A semiconductor plant moves 150 mm wafers between tools and racks by overhead hoist. It needs an open wafer cassette that holds 25 wafers level, one above another, so that a tool's robot can take or return any of them through the front. Nobody touches the cassette on its way. While it hangs from the hoist, the wafers must not slide out. Once it stands on a stage, all must be free, without power or an operator.

Only the wafers' edges may be touched. Static must drain to the stage, which is earthed, flat and solid. Clean air should pass from front to rear. The cassette works at 15 to 60 °C. It is washed in deionised water with mild detergent, must not hold water, and must open for cleaning.

| Item | Target or limit |
|---|---|
| Volume, cost | 200 a year; EUR 900 each to make, tooling spread over the first year |
| Wafer | SEMI M1, 150 × 0.675 mm, 28 g, one flat 57.5 mm long |
| Tools' slot map | lowest slot middle 25 mm above the stage, then every 10 mm; within 0.2 mm at 20 °C |
| Robot blade | 70 mm wide |
| Stage guides | made for an H-shaped underside: crossbar 40 mm wide, its middle 3 mm behind the wafers' axis; rails 102 mm apart ahead, 60 mm behind |
| Hoist gripper | SEMI E47.1 flange, 142 mm square, above the wafers' axis; finger room 15 mm high, 20 mm deep |
| Lifting load | 180 N without lasting set |
| Space, standing or lifted | 210 × 210 × 360 mm, with all moving parts |
| Empty mass | 5 kg at most |
| Edge resting on each side, flat turned sideways | 2 mm at least |
| Forward slip from the taught place, carried upright, stops up to 1 g | 5 mm at most |
| Resistance, wafer to stage | 10⁵ to 10¹⁰ ohm |

---

**What 25 loose wafers ask for**

The wafers weigh 25 × 0.028 = 0.7 kg. With a 5 kg cassette the hoist lifts 56 N, so 180 N covers three times the load. In a 1 g stop the wafers push forward with 7 N in all. The loads are small. The hard parts are the wafer's flat, the lock and the mass. The width limit leaves (210 − 150) / 2 = 30 mm on each side of a wafer for its support, the lock and the wall.

**Plastic walls between metal plates**

I stand two slotted walls between a base and a top plate. The plates are aluminium 6061-T6, stiff and flat for the stage and the hoist. The walls touch the wafers, so they are acetal in a dissipative grade of 10⁶ to 10⁹ ohm.

Aluminium walls would hold the slot map better in the heat. But each wall holds about 1.1 litres, so the pair would weigh 6 kg and break the mass limit alone; in acetal it weighs 3.2 kg. Moulded walls would strain the cost limit. A mould at a guessed EUR 40,000 adds EUR 200 to each of 200 cassettes, and 29.5 mm of solid plastic moulds badly. The walls are therefore milled.

**Carrying a wafer by its flat**

Facing slot bottoms are 152 mm apart, which gives 1 mm of play a side. The flat takes 5.7 mm off the wafer's radius. With the flat sideways and the play used up, that edge lies 75 − 5.7 − 1 = 68.3 mm from the middle. Ribs ending at 69 mm, as they do at the mouth, would miss it. From 19 mm in they reach to 65.5 mm and hold 2.8 mm. A 60 mm flat, the longest that SEMI M1 allows, takes 6.3 mm off the radius and leaves them 2.2 mm, or 2.0 mm if the wafer is also 0.2 mm under size. Ribs at 66 mm would keep only 1.7 mm of it.

Each slot is 5 mm high at its bottom, which gives the robot room to lower the wafer. The shelves fall 1 degree toward their tips, so only the rim rests. Behind the wafers' axis the slot bottoms curve round the wafer and stop it. The walls then turn inward and leave an 80 mm rear opening for air, wide enough for the blade.

**A lock that the stage opens**

Slots that slope back need no moving parts. But 4 degrees already drops 10 mm across a wafer, a whole pitch, and the blades are level. Two gate leaves across the mouth would each be about 75 mm wide. Opened forward from even a 150 mm deep body, they reach 225 mm, past the 210 mm limit.

I choose an upright comb in a channel of each wall. On the stage its foot is pushed flush with the base, and its teeth stand in line with the ribs, 0.5 mm lower so that wafers do not rub them. When the cassette rises, weight and a spring drop the comb 7.5 mm until its shoulder meets the base. Each tooth then stands from 3 mm below its shelf to 2 mm above it, in front of the wafer's widest point. The wafers push across the comb's travel, so they cannot open it.

**Where a tooth meets the wafer**

The teeth end 62 mm from the middle, 3.5 mm proud of the ribs. The centre of a tooth's 1 mm corner radius lies 63 mm out and 44.5 mm ahead of the wafers' axis. A centred wafer therefore stops after 44.5 − √(76² − 63²) = 2.0 mm. Teeth flush with the ribs would let it slip 7.7 mm.

The worst wafer has its flat partly toward one tooth, which lets it move about 1.4 mm sideways. It meets the other tooth after 44.5 − √(76² − 64.4²) = 4.1 mm, or about 4.5 mm with the comb's play. The wafer then sits in a wedge of about 28 degrees between that tooth and the opposite slot bottom, and comes free if friction is below tan 14° = 0.25, which is to be tested.

Held only at its ends, the comb would also bend under 25 wafers. Their 7 N press it outward with 7 × 64.4 / 40.4 = 11 N, its 16 × 10 mm spine gives 5 × 11 × 260³ / (384 × 2,800 × 1,333) = 0.7 mm, and the slip grows by 1.1 mm. Forward they bend it by 5 × 7 × 260³ / (384 × 2,800 × 3,413) = 0.2 mm, which would make 5.8 mm in all. A land at half height in each channel, 10 mm high, therefore backs the comb from outside, 0.2 mm clear. With 0.1 mm for the comb's play forward, the slip is then 4.1 + 0.2 × 64.4 / 40.4 + 0.1 + 0.2 = 4.7 mm. The land leaves the comb's front and rear edges free, as the wall shifts there by 0.2 mm at 60 °C and would jam it; bending and free drop are to be tested, also at that heat.

A wafer 0.2 mm under size moves about 1.5 mm sideways and meets the tooth after 44.5 − √(75.9² − 64.5²) = 4.5 mm instead of 4.1 mm. That makes 5.1 mm in all and misses the limit. The teeth must reach about 0.5 mm further in, with keeper grooves deepened to suit.

A 3 × 3 mm ramp under each tooth pushes back a wafer that was left up to about 5 mm forward.

**Spring, pin and foot**

A 4 mm steel pin from the top plate guides the comb's head, and a window in the base guides its foot, each with 0.2 mm of play. Save at its land, the channel stands 1 mm clear. Small grooved aluminium keepers bridge it at both ends and only back the comb against a knock. The combs are of the walls' acetal, so both grow alike and the teeth stay in line.

The spring is 0.5 mm stainless wire, 6 mm outside, with 12 coils and 32 mm free length. Its rate is 70,000 × 0.5⁴ / (8 × 5.5³ × 12) = 0.27 N/mm. At 12.5 mm long it pushes with 5.3 N, and locked, at 20 mm, with 3.3 N. The empty cassette's 49 N easily drives both feet in.

**Warm plastic on aluminium**

At 60 °C acetal outgrows aluminium by about 0.3 mm over the 90 mm between a wall's two dowels. One dowel is therefore fixed, level with the wafers' axis, and the other runs in a slot. The M4 screws pass through 5 mm holes and clamp the plates to the heads of steel inserts in the wall ends. The inserts also bear repeated opening.

**Stage below, hoist above**

The base is an H whose openings follow the stage's guides, with 2 mm lead-ins. The flange is 8 mm thick and sits on a 76 mm square riser, 21 mm high. Two pockets between its screws, 44 mm wide and 26 mm deep, are open to front and rear. A solid riser 84 mm square would weigh 0.2 kg more and take the cassette to 5.15 kg. The fingers get 33 mm of depth and 21 mm of height, or 18.8 mm above the screw heads on the top plate.

At 180 N the flange sees 90 N × 41 mm on a net section 110 × 8 mm, about 3 MPa. The top plate sees 90 N × 52 mm on 178 × 6 mm, about 4 MPa. Shared evenly, each of the eight upper inserts takes 23 N, or 0.1 MPa on its thread in the acetal.

**Milling for 200 a year**

- **Plates, riser, flange and keepers** are milled from plate or bar and anodised black. Inside corners are rounded for the cutter. The base's underside, the rebates for the walls in both plates, the top plate's threads, and the flange's cone and counterbores stay bare for static.
- **Walls** get half of their slots from each end, to keep the cutter's arbor short. Both ends are alike, so one wall turned over serves the other side.
- **Combs** are milled from strip and ramped on both edges, so one comb also serves either side.
- **Springs** are coiled from wire. Screws, dowels, pins and inserts are bought in standard sizes.

**From the base up**

1. Press the dowels into the plates and riser, and the pins into the top plate. Screw the inserts into the walls.
2. Stand the walls and lower keepers on the base and screw them from below.
3. Lower the combs in and drop a spring into each.
4. Lower the top plate with its pins into the springs and screw it down. Bring the upper keepers in through the front.
5. Add the riser and flange with four M4 × 30 screws.

For cleaning, the eight upper wall screws free the whole top, and springs and combs lift out. Water leaves through the corner holes of the foot windows, cross holes in the combs and a gutter under the riser. The upper wall and keeper screws stand on the top plate, as counterbores there would hold drops. So would 0.3 mm gaps beside the walls, which the dowels place anyway. The base therefore has gutters 2.8 to 4 mm wide along the walls and round the keepers, and cuts lead them into its openings.

**Check against the brief**

| Target | Verdict |
|---|---|
| EUR 900 at 200 a year | not costed; milling, bought parts and assembly have to be priced before release; no moulds, and one wall, comb and keeper for all places, serve it |
| Slot map | nominally 25 mm, then every 10 mm; the 0.2 mm is to be tested |
| 70 mm blade | met: 80 mm at the narrowest |
| Stage guides | nominal sizes met; the fit is to be tested on the stage |
| Gripper | 142 mm and finger room met; rear and left notches to be tested on the gripper |
| 180 N | met: about 4 MPa in the top plate, 3 MPa in the flange, 0.1 MPa at the inserts' threads, where 6061-T6 yields at about 275 MPa and acetal at some tens of MPa |
| Space | met: 190 × 190 × 319 mm standing, 326.5 mm lifted |
| 5 kg empty | met by the model's volumes: 4.95 kg, with so little to spare that the cassette is to be weighed |
| 2 mm of edge | met with the 57.5 mm flat: 2.8 mm; not shown for the worst wafer: 2.2 mm with a 60 mm flat, or 2.0 mm if the wafer is also 0.2 mm under size, which leaves nothing for the walls' tolerance; that has to be worked out, and the edge to be measured |
| 5 mm forward slip | missed by the sum: about 4.7 mm for the middle wafers if all 25 flats lie the worst way, with the comb backed at half height, but 5.1 mm for a wafer 0.2 mm under size; longer teeth are needed; to be tested, also at 60 °C |
| Resistance | to be tested, also while hanging |
| Washing, draining | washing to be tested; draining missed in small places: the flange's counterbores, the upper screws' sockets, the vents above the top plate's dowels, the 0.2 mm gaps between the combs and their lands, and the level floors of the base's gutters hold drops until dried; sockets and vents need plugs; whether the gripper leaves room for screw heads standing on the flange, and how dry the gutters and gaps run, has to be worked out |

The deep ribs cost mass, which the riser's pockets win back. At 60 °C the top slot stands about 1.1 mm higher than at 20 °C, which the robot must allow for. The lock is for upright carrying only, and a wafer left more than about 5 mm forward is landed on by the teeth. Such a wafer holds the comb up and leaves the rest unlocked overhead, and there the need to hold the wafers is missed. A sensor at the stage must see both feet 7.5 mm out before the hoist lifts on; its place on the stage and its tie to the hoist have to be settled with the plant. The model below has neither this sensor, nor the longer teeth, nor a cure for the last wet places, and its release waits for all three. The stage must be solid under both feet.

design.py (build123d, millimetres) builds the pieces and their assembly, and ends with product, the parts list, where each made piece names the folder of its shop programs. Its other words: bodies: what moves as one, the first standing still; joins: how the copies of a body hold; joints: a tree, each at 0 in the pose drawn; lifted: off the floor for this move; stops: copies that meet at the end of a range; springs: their two ends; order: each copy with the way it comes from, and how far; show: about six seconds of the product at work; carries: the load of its use; yearly: how many are made in a year; spec: the ratings, loads, sizes and flows of such a product.

FILE: design.py
"""Open wafer cassette: 25 slots, H-bar base, robot flange, and a lock that shuts when it is lifted."""
from math import radians, tan

from build123d import *


# Slots; x runs from the middle, y from the open front
WAFER = 150  # SEMI M1, with a flat 57.5 long and 5.7 deep
SLOTS, PITCH, SLOT_W = 25, 10, 5
SHELF_SLOPE = 1  # degrees; the ribs thin toward their tips and touch only the wafer's rim
ROOT_X = WAFER / 2 + 1
AXIS_Y = 100  # axis of the wafers and the flange

# Side wall; flare and rear slants are at 45 degrees
WALL_H, DEPTH = 280, 190
MOUTH_X, NOSE_X, SIDE_X, REAR_X = 69, 84, 95, 40
RIB_X = 65.5  # behind the mouth, ribs and keepers stand 3.5 further in, so that the ribs carry a wafer by its flat too
FLARE_Y, TURN_Y, TURN_R, NOSE_CHAMFER = 19, 115, 25, 2.5
LEG_X, BACK_Y, OUTER_R = 55, 130, 10  # outside of the rear
MOUTH, THROAT = (MOUTH_X, 0), (RIB_X, FLARE_Y)
TURN, KNEE = (RIB_X, TURN_Y), (REAR_X, TURN_Y + RIB_X - REAR_X)
INNER = [MOUTH, THROAT, TURN, KNEE, (REAR_X, DEPTH)]
OUTER = [(NOSE_X, 0), (NOSE_X, FLARE_Y), (SIDE_X, FLARE_Y + SIDE_X - NOSE_X),
         (SIDE_X, BACK_Y), (LEG_X, BACK_Y + SIDE_X - LEG_X), (LEG_X, DEPTH)]

# Base and top plate
PLATE_T, SEAT_T, CORNER_R, EDGE, TOP_EDGE = 8, 5, 3.5, 0.5, 2
REBATE_GAP = 4  # a gutter along each wall; the dowels place the walls
BASE_DRAIN_W, BASE_DRAIN_YS = 6, (25, 72, 160)  # cuts from the gutters into the openings, two of them at the keepers' ends
RAIL_X, BAR_X, BAR_Y, BAR_W = 51, 30, 103, 40
LEAD_IN = 2  # under those edges
PORT_D, PORT_X = 20, 30
TAG_D, TAG_XS = 3, (-40, -20)
RECESS_X, RECESS_TURN_Y, RECESS_REAR_X, RECESS_RIM, RECESS_DEPTH = 57, 108, 29, 11, 2

# Robot flange after SEMI E47.1, and its riser
FLANGE, FLANGE_T, FLANGE_CORNER = 142, 8, 13
NOTCH_DEPTH, NOTCH_R = 5, 1.5
NOTCHES = {0: (-30, 0, 50), 90: (-30, 0), 180: (0, 30), 270: (0,)}  # by side
CONE_D = 35  # 90 degree centring cone
RISER, RISER_H = 76, 21
RISER_POCKET_W, RISER_POCKET_DEPTH = 44, 26  # save mass; open to front and rear
RISER_BORE = CONE_D - 2 * FLANGE_T  # room for the tip of the gripper's cone
GUTTER_W, GUTTER_H = 12, 3  # drains that bore to the rear

# Lock. Each comb runs on a pin at its head and in the base at its foot, clear of the wall
LOCK_Y, COMB_W, TOOTH_DROP = 48.5, 16, 0.5
TOOTH_X = 62  # the teeth stand proud of the ribs, to stop a wafer close to its seat and too steeply to wedge
TOOTH_H, SPINE_T, TOOTH_R = 14.5, 10, 1
RAMP = 3  # under each tooth; pushes a wafer home as the comb drops
KEEPER_L, KEEPER_T, KEEPER_H = 44, 6, 16  # ends short of the nearest slot
KEEPER_GROOVE, GROOVE_R = 4, 2.5  # passes the teeth
STROKE, OVERTRAVEL, PLAY, CHANNEL_GAP = 7.5, 0.5, 0.2, 1
BACKING_H = 10  # land at half height in each channel; keeps the comb from bending outward
WINDOW_RELIEF = 3.5  # corner holes of the foot's window, which drain the channel
SPRING_D, SPRING_WIRE, SPRING_COILS, SPRING_FREE = 6, 0.5, 12, 32
SPRING_BORE, SPRING_DEPTH = 7.5, 12
PIN_X, PIN_L, PIN_HOLE, DRAIN_D = 81, 30, 28, 3  # pin and spring lie in the spine, behind the slots

# Fastenings
WALL_SCREWS = [(82, 30), (82, 80), (82, 130), (47.5, 180)]
# Acetal grows more than aluminium: one dowel fixes each wall end, the other runs in a slot,
# and the inserts' heads slip on the plate over wide screw holes
FIXED_DOWEL, GUIDE_DOWEL = WALL_DOWELS = [(82, AXIS_Y), (77, 10)]
GUIDE_SLOT, WALL_CLEAR = 5.5, 5
KEEPER_SCREW_GAP, KEEPER_THREAD = 28, 11
INSERT_D, INSERT_PITCH, INSERT_L, INSERT_HOLE = 6, 1, 12, 15
INSERT_HEAD_D, INSERT_HEAD_H, INSERT_SEAT = 8, 1, 8.5  # the head seats flush in a counterbore
DOWEL_D, DOWEL_L, DOWEL_SEAT, DOWEL_VENT = 4, 12, 3.5, 2.5
FLANGE_DOWEL_L, FLANGE_DOWEL_OUT = 10, 3  # pressed into both faces of the riser
PLATE_HOLE, WALL_HOLE, FLANGE_HOLE = 4, 10, 5  # depths of the holes that shut the dowels in
DOWEL_PRESS, DOWEL_SLIP = DOWEL_D - 0.02, DOWEL_D + 0.05  # under- and oversize reamers
FLANGE_SLIP = DOWEL_D + 0.1  # takes up the error in the spacing of two dowels
FLANGE_SCREW_GAP = 60
M3, M3_PITCH, M3_CLEAR, M3_BORE = 3, 0.5, 3.4, 6.5
M4, M4_PITCH, M4_CLEAR, M4_BORE = 4, 0.7, 4.5, 8.5
BUTTON_SINK, CAP_SINK = 2.5, 4.3  # counterbores

# Places that follow
WALL_Z = SEAT_T + WALL_H / 2
FIRST_SLOT_Z = WALL_Z - (SLOTS - 1) / 2 * PITCH
FIRST_TOOTH_Z = FIRST_SLOT_Z + SLOT_W / 2 - TOOTH_DROP
TOP_Z = WALL_H + 2 * SEAT_T
FLANGE_Z = TOP_Z + RISER_H
KEEPER_X = RIB_X - KEEPER_T / 2
COMB_T, COMB_L = TOOTH_H + SPINE_T, SEAT_T + WALL_H - OVERTRAVEL
COMB_X = TOOTH_X + COMB_T / 2
CHANNEL_W = COMB_W + 2 * CHANNEL_GAP
FOOT_X, FOOT_L = COMB_X + TOOTH_H / 2, SEAT_T + STROKE
WINDOW = (SPINE_T + PLAY, COMB_W + PLAY)
PIN_BORE = DOWEL_D + PLAY
SPRING_L = SPRING_DEPTH + OVERTRAVEL
SPRING_Z = COMB_L - SPRING_DEPTH
DRAIN_ZS = [COMB_L - depth + DRAIN_D / 3 for depth in (SPRING_DEPTH, PIN_HOLE)]
FLANGE_DOWEL_ZS = [TOP_Z - FLANGE_DOWEL_OUT, FLANGE_Z + FLANGE_DOWEL_OUT - FLANGE_DOWEL_L]
GUIDE_PINS = [(s * PIN_X, LOCK_Y) for s in (1, -1)]
KEEPER_SCREWS = [(KEEPER_X, LOCK_Y + s * KEEPER_SCREW_GAP / 2) for s in (-1, 1)]
FLANGE_SCREWS = [(s * FLANGE_SCREW_GAP / 2, t * FLANGE_SCREW_GAP / 2) for s in (-1, 1) for t in (-1, 1)]
FLANGE_DOWELS = [(s * FLANGE_SCREW_GAP / 2, 0) for s in (-1, 1)]
STANDING = (Align.CENTER, Align.CENTER, Align.MIN)
HANGING = (Align.CENTER, Align.CENTER, Align.MAX)


def both_sides(points):
    """The points of the right side, then their mirror images on the way back."""
    return points + [(-x, y) for x, y in reversed(points)]


def corners(sketch, points):
    return [sketch.vertices().sort_by_distance((x, y, 0))[0] for x, y in points]


def wafer_slot():
    """The room of one slot's right half. Its bottom curves round the wafer and stops it"""
    flare = ROOT_X * tan(radians(SHELF_SLOPE))
    with BuildPart() as slot:
        with BuildSketch(Plane.XZ) as profile:
            Polygon((0, -SLOT_W / 2 - flare), (ROOT_X, -SLOT_W / 2), (ROOT_X, SLOT_W / 2), (0, SLOT_W / 2 + flare), align=None)
        revolve(axis=Axis.Z, revolution_arc=90)
        extrude(profile.sketch, amount=AXIS_Y)
    return slot.part


def make_side_wall():
    """The right wall. Both ends are alike, so turned over it is the left one."""
    with BuildPart() as wall:
        with BuildSketch() as plan:
            Polygon(*OUTER, *reversed(INNER), align=None)
            fillet(corners(plan, [OUTER[1], OUTER[4]]), OUTER_R)
            fillet(corners(plan, [THROAT, TURN]), TURN_R)
            chamfer(corners(plan, [MOUTH, OUTER[0]]), NOSE_CHAMFER)
            with Locations((COMB_X, LOCK_Y)):
                Rectangle(COMB_T + 2 * CHANNEL_GAP, CHANNEL_W, mode=Mode.SUBTRACT)
        extrude(amount=WALL_H / 2, both=True)
        with Locations((COMB_X + COMB_T / 2 + PLAY, LOCK_Y)):
            Box(CHANNEL_GAP, CHANNEL_W, BACKING_H, align=(Align.MIN, Align.CENTER, Align.CENTER))
        with Locations(*[(0, AXIS_Y, (i - (SLOTS - 1) / 2) * PITCH) for i in range(SLOTS)]):
            add(wafer_slot(), mode=Mode.SUBTRACT)
        with Locations((0, 0, -WALL_H / 2), (0, 0, WALL_H / 2)):
            with Locations(*WALL_SCREWS):
                Cylinder(INSERT_D / 2, 2 * INSERT_HOLE, mode=Mode.SUBTRACT)
                Cylinder(INSERT_SEAT / 2, 2 * INSERT_HEAD_H, mode=Mode.SUBTRACT)
            with Locations(FIXED_DOWEL):
                Cylinder(DOWEL_SLIP / 2, 2 * WALL_HOLE, mode=Mode.SUBTRACT)
        with BuildSketch(Plane.XY.offset(-WALL_H / 2), Plane.XY.offset(WALL_H / 2)):
            with Locations(GUIDE_DOWEL):
                SlotOverall(GUIDE_SLOT, DOWEL_SLIP, rotation=90)
        extrude(amount=WALL_HOLE, both=True, mode=Mode.SUBTRACT)
    return wall.part


def plate_outline():
    with BuildSketch() as outline:
        Polygon(*both_sides(OUTER), align=None)
        fillet(corners(outline, both_sides([OUTER[1], OUTER[4]])), OUTER_R)
    return outline.sketch


def base_openings():
    """Before and behind the crossbar."""
    front, rear, beyond = BAR_Y - BAR_W / 2, BAR_Y + BAR_W / 2, 2 * CORNER_R
    with BuildSketch() as openings:
        Polygon(*both_sides([(RAIL_X, -beyond), (RAIL_X, front - (RAIL_X - BAR_X)), (BAR_X, front)]), align=None)
        Polygon(*both_sides([(BAR_X, rear), (BAR_X, DEPTH + beyond)]), align=None)
        fillet(openings.vertices(), CORNER_R)
    return openings.faces()


def end_plate(outer_edge, openings=()):
    """What base and top plate share: the outer face at z = 0, and rebates for walls and keepers."""
    with BuildPart() as plate:
        extrude(plate_outline(), amount=SEAT_T)
        chamfer(plate.edges().group_by(Axis.Z)[0], outer_edge)
        with BuildSketch(Plane.XY.offset(SEAT_T)) as land:
            Polygon(*both_sides([(x - REBATE_GAP, y) for x, y in INNER]), align=None)
            fillet(corners(land, both_sides([TURN])), TURN_R)
            fillet(corners(land, both_sides([KNEE])), CORNER_R)
            with Locations(*both_sides([(RIB_X, LOCK_Y)])):  # the pocket's round ends run past the keeper
                RectangleRounded(2 * (KEEPER_T + REBATE_GAP), KEEPER_L + 2 * CORNER_R, CORNER_R, mode=Mode.SUBTRACT)
        extrude(amount=PLATE_T - SEAT_T)
        for opening in openings:
            extrude(opening, amount=PLATE_T, mode=Mode.SUBTRACT)
            extrude(offset(opening, LEAD_IN, mode=Mode.PRIVATE), amount=LEAD_IN, taper=45, mode=Mode.SUBTRACT)
        chamfer(plate.edges().group_by(Axis.Z)[-1], EDGE)
        with Locations(*both_sides(WALL_SCREWS)):
            Hole(WALL_CLEAR / 2)
        with Locations(*both_sides(KEEPER_SCREWS)):
            Hole(M3_CLEAR / 2)
        with Locations((0, 0, SEAT_T)), Locations(*both_sides(WALL_DOWELS)):
            CounterBoreHole(DOWEL_VENT / 2, DOWEL_PRESS / 2, PLATE_HOLE)
    return plate.part


def make_base():
    with BuildPart() as base:
        add(end_plate(EDGE, base_openings()))
        for screws, bore in (WALL_SCREWS, M4_BORE), (KEEPER_SCREWS, M3_BORE):
            with Locations(*both_sides(screws)):
                Cylinder(bore / 2, BUTTON_SINK, align=STANDING, mode=Mode.SUBTRACT)
        with Locations(*[(0, y, SEAT_T) for y in BASE_DRAIN_YS]):
            Box(2 * RIB_X, BASE_DRAIN_W, PLATE_T, align=STANDING, mode=Mode.SUBTRACT)
        with Locations((PORT_X, BAR_Y)):
            Hole(PORT_D / 2)
        with Locations(*[(x, BAR_Y) for x in TAG_XS]):
            Hole(TAG_D / 2)
        with BuildSketch(), Locations(*both_sides([(FOOT_X, LOCK_Y)])):
            Rectangle(*WINDOW)
            with GridLocations(*WINDOW, 2, 2):
                Circle(WINDOW_RELIEF / 2)
        extrude(amount=SEAT_T, mode=Mode.SUBTRACT)
    return base.part


def make_top_plate():
    """Built lying on its upper face, as the base lies on its lower one."""
    side = [(RECESS_X, RECESS_RIM), (RECESS_X, RECESS_TURN_Y),
            (RECESS_REAR_X, RECESS_TURN_Y + RECESS_X - RECESS_REAR_X), (RECESS_REAR_X, DEPTH - RECESS_RIM)]
    with BuildPart() as plate:
        add(end_plate(TOP_EDGE))
        with BuildSketch(Plane.XY.offset(PLATE_T)) as recess:
            Polygon(*both_sides(side), align=None)
            fillet(recess.vertices(), CORNER_R)
        extrude(amount=-RECESS_DEPTH, mode=Mode.SUBTRACT)
        with Locations(*GUIDE_PINS):
            Hole(DOWEL_PRESS / 2)
        with Locations((0, AXIS_Y)):
            with Locations(*FLANGE_SCREWS):
                Hole(M4 / 2)
            with Locations(*FLANGE_DOWELS):
                Cylinder(FLANGE_SLIP / 2, PLATE_HOLE, align=STANDING, mode=Mode.SUBTRACT)
    return plate.part


def make_riser():
    with BuildPart() as riser:
        with BuildSketch():
            RectangleRounded(RISER, RISER, CORNER_R)
            with Locations((0, -RISER / 2), (0, RISER / 2)):
                RectangleRounded(RISER_POCKET_W, 2 * RISER_POCKET_DEPTH, CORNER_R, mode=Mode.SUBTRACT)
        extrude(amount=RISER_H)
        Hole(RISER_BORE / 2)
        Box(GUTTER_W, RISER / 2, GUTTER_H, align=(Align.CENTER, Align.MIN, Align.MIN), mode=Mode.SUBTRACT)
        with Locations(*FLANGE_SCREWS):
            Hole(M4_CLEAR / 2)
        with Locations(*FLANGE_DOWELS):
            Hole(DOWEL_PRESS / 2)
    return riser.part


def flange_outline():
    with BuildSketch() as outline:
        Rectangle(FLANGE, FLANGE)
        chamfer(outline.vertices(), FLANGE_CORNER)
    return outline.sketch


def make_robot_flange():
    roots = [Rot(0, 0, side) * Pos(x, NOTCH_DEPTH - FLANGE / 2) for side, xs in NOTCHES.items() for x in xs]
    with BuildPart() as flange:
        with BuildSketch() as plan:
            add(flange_outline())
            with Locations(*roots):
                Rectangle(2 * NOTCH_DEPTH, 2 * NOTCH_DEPTH, rotation=-135, align=Align.MIN, mode=Mode.SUBTRACT)
            fillet(corners(plan, [(root.position.X, root.position.Y) for root in roots]), NOTCH_R)
        extrude(amount=FLANGE_T)
        chamfer(flange.edges().group_by(Axis.Z)[-1], TOP_EDGE)
        chamfer(flange.edges().group_by(Axis.Z)[0], EDGE)
        with Locations((0, 0, FLANGE_T)):
            Cone(RISER_BORE / 2, CONE_D / 2, FLANGE_T, align=HANGING, mode=Mode.SUBTRACT)
            with Locations(*FLANGE_SCREWS):
                CounterBoreHole(M4_CLEAR / 2, M4_BORE / 2, CAP_SINK)
        with Locations(*FLANGE_DOWELS):
            Cylinder(FLANGE_SLIP / 2, FLANGE_HOLE, align=STANDING, mode=Mode.SUBTRACT)
    return flange.part


def tooth_outline(height):
    """Ramped at both lower corners, so that one comb serves either side."""
    return both_sides([(COMB_W / 2 - RAMP, 0), (COMB_W / 2, RAMP), (COMB_W / 2, height)])


def make_lock_comb():
    """Teeth toward -x; the last is the head. The spine runs on past the shoulder as the foot, whose sole is at z = 0."""
    *teeth, head = [FIRST_TOOTH_Z + i * PITCH for i in range(SLOTS)]
    roots = Plane.YZ.offset(TOOTH_H - COMB_T / 2)
    with BuildPart() as comb:
        with BuildSketch(roots):
            Rectangle(COMB_W, COMB_L, align=(Align.CENTER, Align.MIN))
        extrude(amount=SPINE_T)
        with BuildSketch(roots):
            with Locations((0, FOOT_L)):
                Rectangle(COMB_W, FIRST_TOOTH_Z - SLOT_W - FOOT_L, align=(Align.CENTER, Align.MIN))
            with Locations(*[(0, z) for z in teeth]):
                Polygon(*tooth_outline(PITCH - SLOT_W), align=None)
            with Locations((0, head)):
                Polygon(*tooth_outline(COMB_L - head), align=None)
        extrude(amount=-TOOTH_H)
        fillet(comb.edges().group_by(Axis.X)[0], TOOTH_R)
        with Locations((PIN_X - COMB_X, 0, COMB_L)):
            CounterBoreHole(PIN_BORE / 2, SPRING_BORE / 2, SPRING_DEPTH, PIN_HOLE)
        # Both bores drain behind the spine, away from the wafers
        with BuildSketch(Plane.YZ.offset(PIN_X - COMB_X)), Locations(*[(0, z) for z in DRAIN_ZS]):
            Circle(DRAIN_D / 2)
        extrude(amount=SPINE_T, mode=Mode.SUBTRACT)
    return comb.part


def make_keeper():
    """Bridges the channel, grooved toward the comb at +x, and backs the comb against a knock."""
    with BuildPart() as keeper:
        Box(KEEPER_T, KEEPER_L, KEEPER_H, align=STANDING)
        fillet(keeper.edges().filter_by(Axis.Z), EDGE)
        with BuildSketch(), Locations((KEEPER_T / 2, 0)):
            RectangleRounded(2 * KEEPER_GROOVE, CHANNEL_W, GROOVE_R)
        extrude(amount=KEEPER_H, mode=Mode.SUBTRACT)
        with GridLocations(0, KEEPER_SCREW_GAP, 1, 2):
            Cylinder(M3 / 2, KEEPER_THREAD, align=STANDING, mode=Mode.SUBTRACT)
    return keeper.part


def make_lock_spring():
    with BuildPart() as spring:
        Cylinder(SPRING_D / 2, SPRING_L, align=STANDING)
        Hole(SPRING_D / 2 - SPRING_WIRE)
    return spring.part


def make_insert():
    with BuildPart() as insert:
        Cylinder(INSERT_D / 2, INSERT_L, align=STANDING)
        Cylinder(INSERT_HEAD_D / 2, INSERT_HEAD_H, align=STANDING)
        Hole(M4 / 2)
    return insert.part


def make_dowel(length):
    with BuildPart() as dowel:
        Cylinder(DOWEL_D / 2, length, align=STANDING)
    return dowel.part


def make_screw(d, length, head_d, head_h, key, crown):
    with BuildPart() as screw:
        Cylinder(head_d / 2, head_h, align=STANDING)
        fillet(screw.edges().sort_by(Axis.Z)[-1], crown)
        Cylinder(d / 2, length, align=HANGING)
        with BuildSketch(Plane.XY.offset(head_h)):
            RegularPolygon(key / 2, 6, major_radius=False)
        extrude(amount=-head_h / 2, mode=Mode.SUBTRACT)
    return screw.part


if __name__ == "__main__":
    wall, comb, keeper, spring = make_side_wall(), make_lock_comb(), make_keeper(), make_lock_spring()
    insert, guide_pin = make_insert(), make_dowel(PIN_L)
    wall_dowel, flange_dowel = make_dowel(DOWEL_L), make_dowel(FLANGE_DOWEL_L)
    wall_screw = make_screw(M4, 12, head_d=7.6, head_h=2.2, key=2.5, crown=1.8)
    keeper_screw = make_screw(M3, 10, head_d=5.7, head_h=1.65, key=2, crown=1.3)
    flange_screw = make_screw(M4, 30, head_d=7, head_h=4, key=3, crown=0.4)
    bottom, top = ends = Location(), Location((0, 0, TOP_Z), (0, 180, 0))
    keeper_sides = Location((KEEPER_X, LOCK_Y, SEAT_T)), Location((-KEEPER_X, LOCK_Y, SEAT_T), (0, 0, 180))

    def on_plates(points, z):
        return [end * Location((x, y, z)) for end in ends for x, y in both_sides(points)]

    def screwed(points):
        """The heads sink into the base, but stand on the top plate, where counterbores would hold water."""
        return [end * Location((x, y, z), (180, 0, 0))
                for end, z in zip(ends, (BUTTON_SINK, 0)) for x, y in both_sides(points)]

    def on_axis(points, z):
        return [Location((x, AXIS_Y + y, z)) for x, y in points]

    assembly = Compound(children=[
        bottom * make_base(),  # Base-1
        Location((0, 0, WALL_Z)) * wall,  # Side wall-1
        Location((0, 0, WALL_Z), (0, 180, 0)) * wall,  # Side wall-2
        top * make_top_plate(),  # Top plate-1
        Location((0, AXIS_Y, TOP_Z)) * make_riser(),  # Riser-1
        Location((0, AXIS_Y, FLANGE_Z)) * make_robot_flange(),  # Robot flange-1
        Location((COMB_X, LOCK_Y, 0)) * comb,  # Lock comb-1
        Location((-COMB_X, LOCK_Y, 0), (0, 0, 180)) * comb,  # Lock comb-2
        *[Location((x, y, SPRING_Z)) * spring for x, y in GUIDE_PINS],  # Lock spring
        *[Location((x, y, TOP_Z - PIN_L)) * guide_pin for x, y in GUIDE_PINS],  # Guide pin
        *[end * side * keeper for end in ends for side in keeper_sides],  # Keeper
        *[place * insert for place in on_plates(WALL_SCREWS, SEAT_T)],  # Insert
        *[place * wall_dowel for place in on_plates(WALL_DOWELS, SEAT_T - DOWEL_SEAT)],  # Wall dowel
        *[place * wall_screw for place in screwed(WALL_SCREWS)],  # Wall screw
        *[place * keeper_screw for place in screwed(KEEPER_SCREWS)],  # Keeper screw
        *[place * flange_dowel for z in FLANGE_DOWEL_ZS for place in on_axis(FLANGE_DOWELS, z)],  # Flange dowel
        *[place * flange_screw for place in on_axis(FLANGE_SCREWS, FLANGE_Z + FLANGE_T - CAP_SINK)],  # Flange screw
    ])


def copies(name, first, last):
    return [f"{name}-{n}" for n in range(first, last + 1)]


def put(names, way, travel=40):
    return {"put": names, "from": way, "travel": travel}


ABOVE, BELOW = [0, 0, 1], [0, 0, -1]
LOCKS = [(1, "right lock", PIN_X), (2, "left lock", -PIN_X)]
ALUMINIUM = {"material": "aluminium 6061-T6", "finish": "black anodised"}
# Static runs from the wafers through the walls into the plates' bare rebates, and by the base's bare underside to the stage
ACETAL = {"material": "acetal (POM)", "finish": "black plastic",
          "grade": "POM-C ESD, 1e6 to 1e9 ohm, stress-relieved"}

product = {
    "name": "Wafer cassette, 25 slots at 10 mm, with robot flange and automatic lock",
    "yearly": 200,
    "pieces": {
        "Base": {"folder": "base", **ALUMINIUM},
        "Top plate": {"folder": "top_plate", **ALUMINIUM},
        "Riser": {"folder": "riser", **ALUMINIUM},
        "Robot flange": {"folder": "robot_flange", **ALUMINIUM},
        "Side wall": {"folder": "side_wall", **ACETAL},
        "Lock comb": {"folder": "lock_comb", **ACETAL},
        "Keeper": {"folder": "keeper", **ALUMINIUM},
        "Lock spring": {"folder": "lock_spring", "material": "stainless steel 304", "finish": "stainless steel"},
        "Insert": {"bought": f"headed threaded insert M4, outside M{INSERT_D}, {INSERT_L} long", "grams": 1.5,
                   "material": "stainless steel 304", "finish": "stainless steel",
                   "threads": [{"male": True, "d": INSERT_D, "pitch": INSERT_PITCH,
                                "from": [0, 0, INSERT_HEAD_H], "to": [0, 0, INSERT_L]},
                               {"male": False, "d": M4, "pitch": M4_PITCH, "from": [0, 0, 0], "to": [0, 0, INSERT_L]}]},
        "Wall dowel": {"bought": f"ISO2338 {DOWEL_D}x{DOWEL_L}", "finish": "stainless steel"},
        "Flange dowel": {"bought": f"ISO2338 {DOWEL_D}x{FLANGE_DOWEL_L}", "finish": "stainless steel"},
        "Guide pin": {"bought": f"ISO2338 {DOWEL_D}x{PIN_L}", "finish": "stainless steel"},
        "Wall screw": {"bought": "ISO7380 M4x12", "finish": "stainless steel"},
        "Keeper screw": {"bought": "ISO7380 M3x10", "finish": "stainless steel"},
        "Flange screw": {"bought": "ISO4762 M4x30", "finish": "stainless steel"},
    },
    "bodies": {"frame": ["Base-1"], **{lock: [f"Lock comb-{n}"] for n, lock, _ in LOCKS}},
    "joins": [[dowel, "Base-1", "press"] for dowel in copies("Wall dowel", 1, 4)]
    + [[dowel, "Top plate-1", "press"] for dowel in copies("Wall dowel", 5, 8) + copies("Guide pin", 1, 2)]
    + [[dowel, "Riser-1", "press"] for dowel in copies("Flange dowel", 1, 4)],
    # At 0 the stage holds the feet in against the springs; lifted, the combs drop and lock
    "joints": [{"name": lock, "type": "slide", "on": "frame", "moves": lock, "at": [x, LOCK_Y, WALL_Z],
                "axis": ABOVE, "range": [-STROKE, OVERTRAVEL], "lifted": True} for _, lock, x in LOCKS],
    "stops": [{"joint": lock, "at": at, "between": [f"Lock comb-{n}", plate]}
              for n, lock, _ in LOCKS for at, plate in ((-STROKE, "Base-1"), (OVERTRAVEL, "Top plate-1"))],
    "springs": [{"copy": f"Lock spring-{n}", "from": ["frame", [x, LOCK_Y, SPRING_Z + SPRING_L]],
                 "to": [lock, [x, LOCK_Y, SPRING_Z]]} for n, lock, x in LOCKS],
    "order": [
        {"put": ["Base-1"]},
        put(copies("Wall dowel", 1, 4), ABOVE),
        {"group": "right wall", "steps": [
            {"put": ["Side wall-1"]}, put(copies("Insert", 1, 4), BELOW), put(copies("Insert", 13, 16), ABOVE)]},
        {"group": "left wall", "steps": [
            {"put": ["Side wall-2"]}, put(copies("Insert", 5, 8), BELOW), put(copies("Insert", 9, 12), ABOVE)]},
        put(["@right wall"], ABOVE),
        put(["@left wall"], ABOVE),
        put(copies("Keeper", 1, 2), ABOVE),
        put(copies("Wall screw", 1, 8) + copies("Keeper screw", 1, 4), BELOW),
        put(copies("Lock comb", 1, 2), ABOVE, TOP_Z),
        put(copies("Lock spring", 1, 2), ABOVE),
        {"group": "top", "steps": [
            {"put": ["Top plate-1"]}, put(copies("Wall dowel", 5, 8) + copies("Guide pin", 1, 2), BELOW)]},
        put(["@top"], ABOVE),
        put(copies("Wall screw", 9, 16), ABOVE),
        # The upper keepers go in last, through the front, so that pins and springs are in view as the top goes on
        *[{"put": [f"Keeper-{n}"], "path": [[0, 0, -SEAT_T], [s * KEEPER_X, 0, 0], [0, -AXIS_Y, 0]]} for n, s in ((3, 1), (4, -1))],
        put(copies("Keeper screw", 5, 8), ABOVE),
        {"group": "riser", "steps": [
            {"put": ["Riser-1"]}, put(copies("Flange dowel", 1, 2), BELOW), put(copies("Flange dowel", 3, 4), ABOVE)]},
        put(["@riser"], ABOVE),
        put(["Robot flange-1"], ABOVE),
        put(copies("Flange screw", 1, 4), ABOVE),
    ],
    "show": [{"move": {lock: at for _, lock, _ in LOCKS}, "seconds": 1.5} for at in (-STROKE, 0, -STROKE, 0)],
    "carries": [{"on": copies("Side wall", 1, 2), "newtons": 7}],  # 25 wafers
    "spec": {
        "size": [2 * SIDE_X, DEPTH, FLANGE_Z + FLANGE_T],  # seated; lifted, the feet stand out by the stroke
        "grams": 4950,
        "wafer": WAFER,
        "range_c": [15, 60],
        "mates": [["Side wall-1", "wafer slots 150", [0, AXIS_Y, WALL_Z], ABOVE],
                  ["Robot flange-1", "top flange 142 SEMI E47.1"],  # rear and left notches may differ
                  ["Base-1", "H-bar", [0, BAR_Y, 0], BELOW]],
        "loads": [{"on": "Robot flange-1", "newtons": 180, "way": ABOVE}],  # three times the loaded weight
    },
}
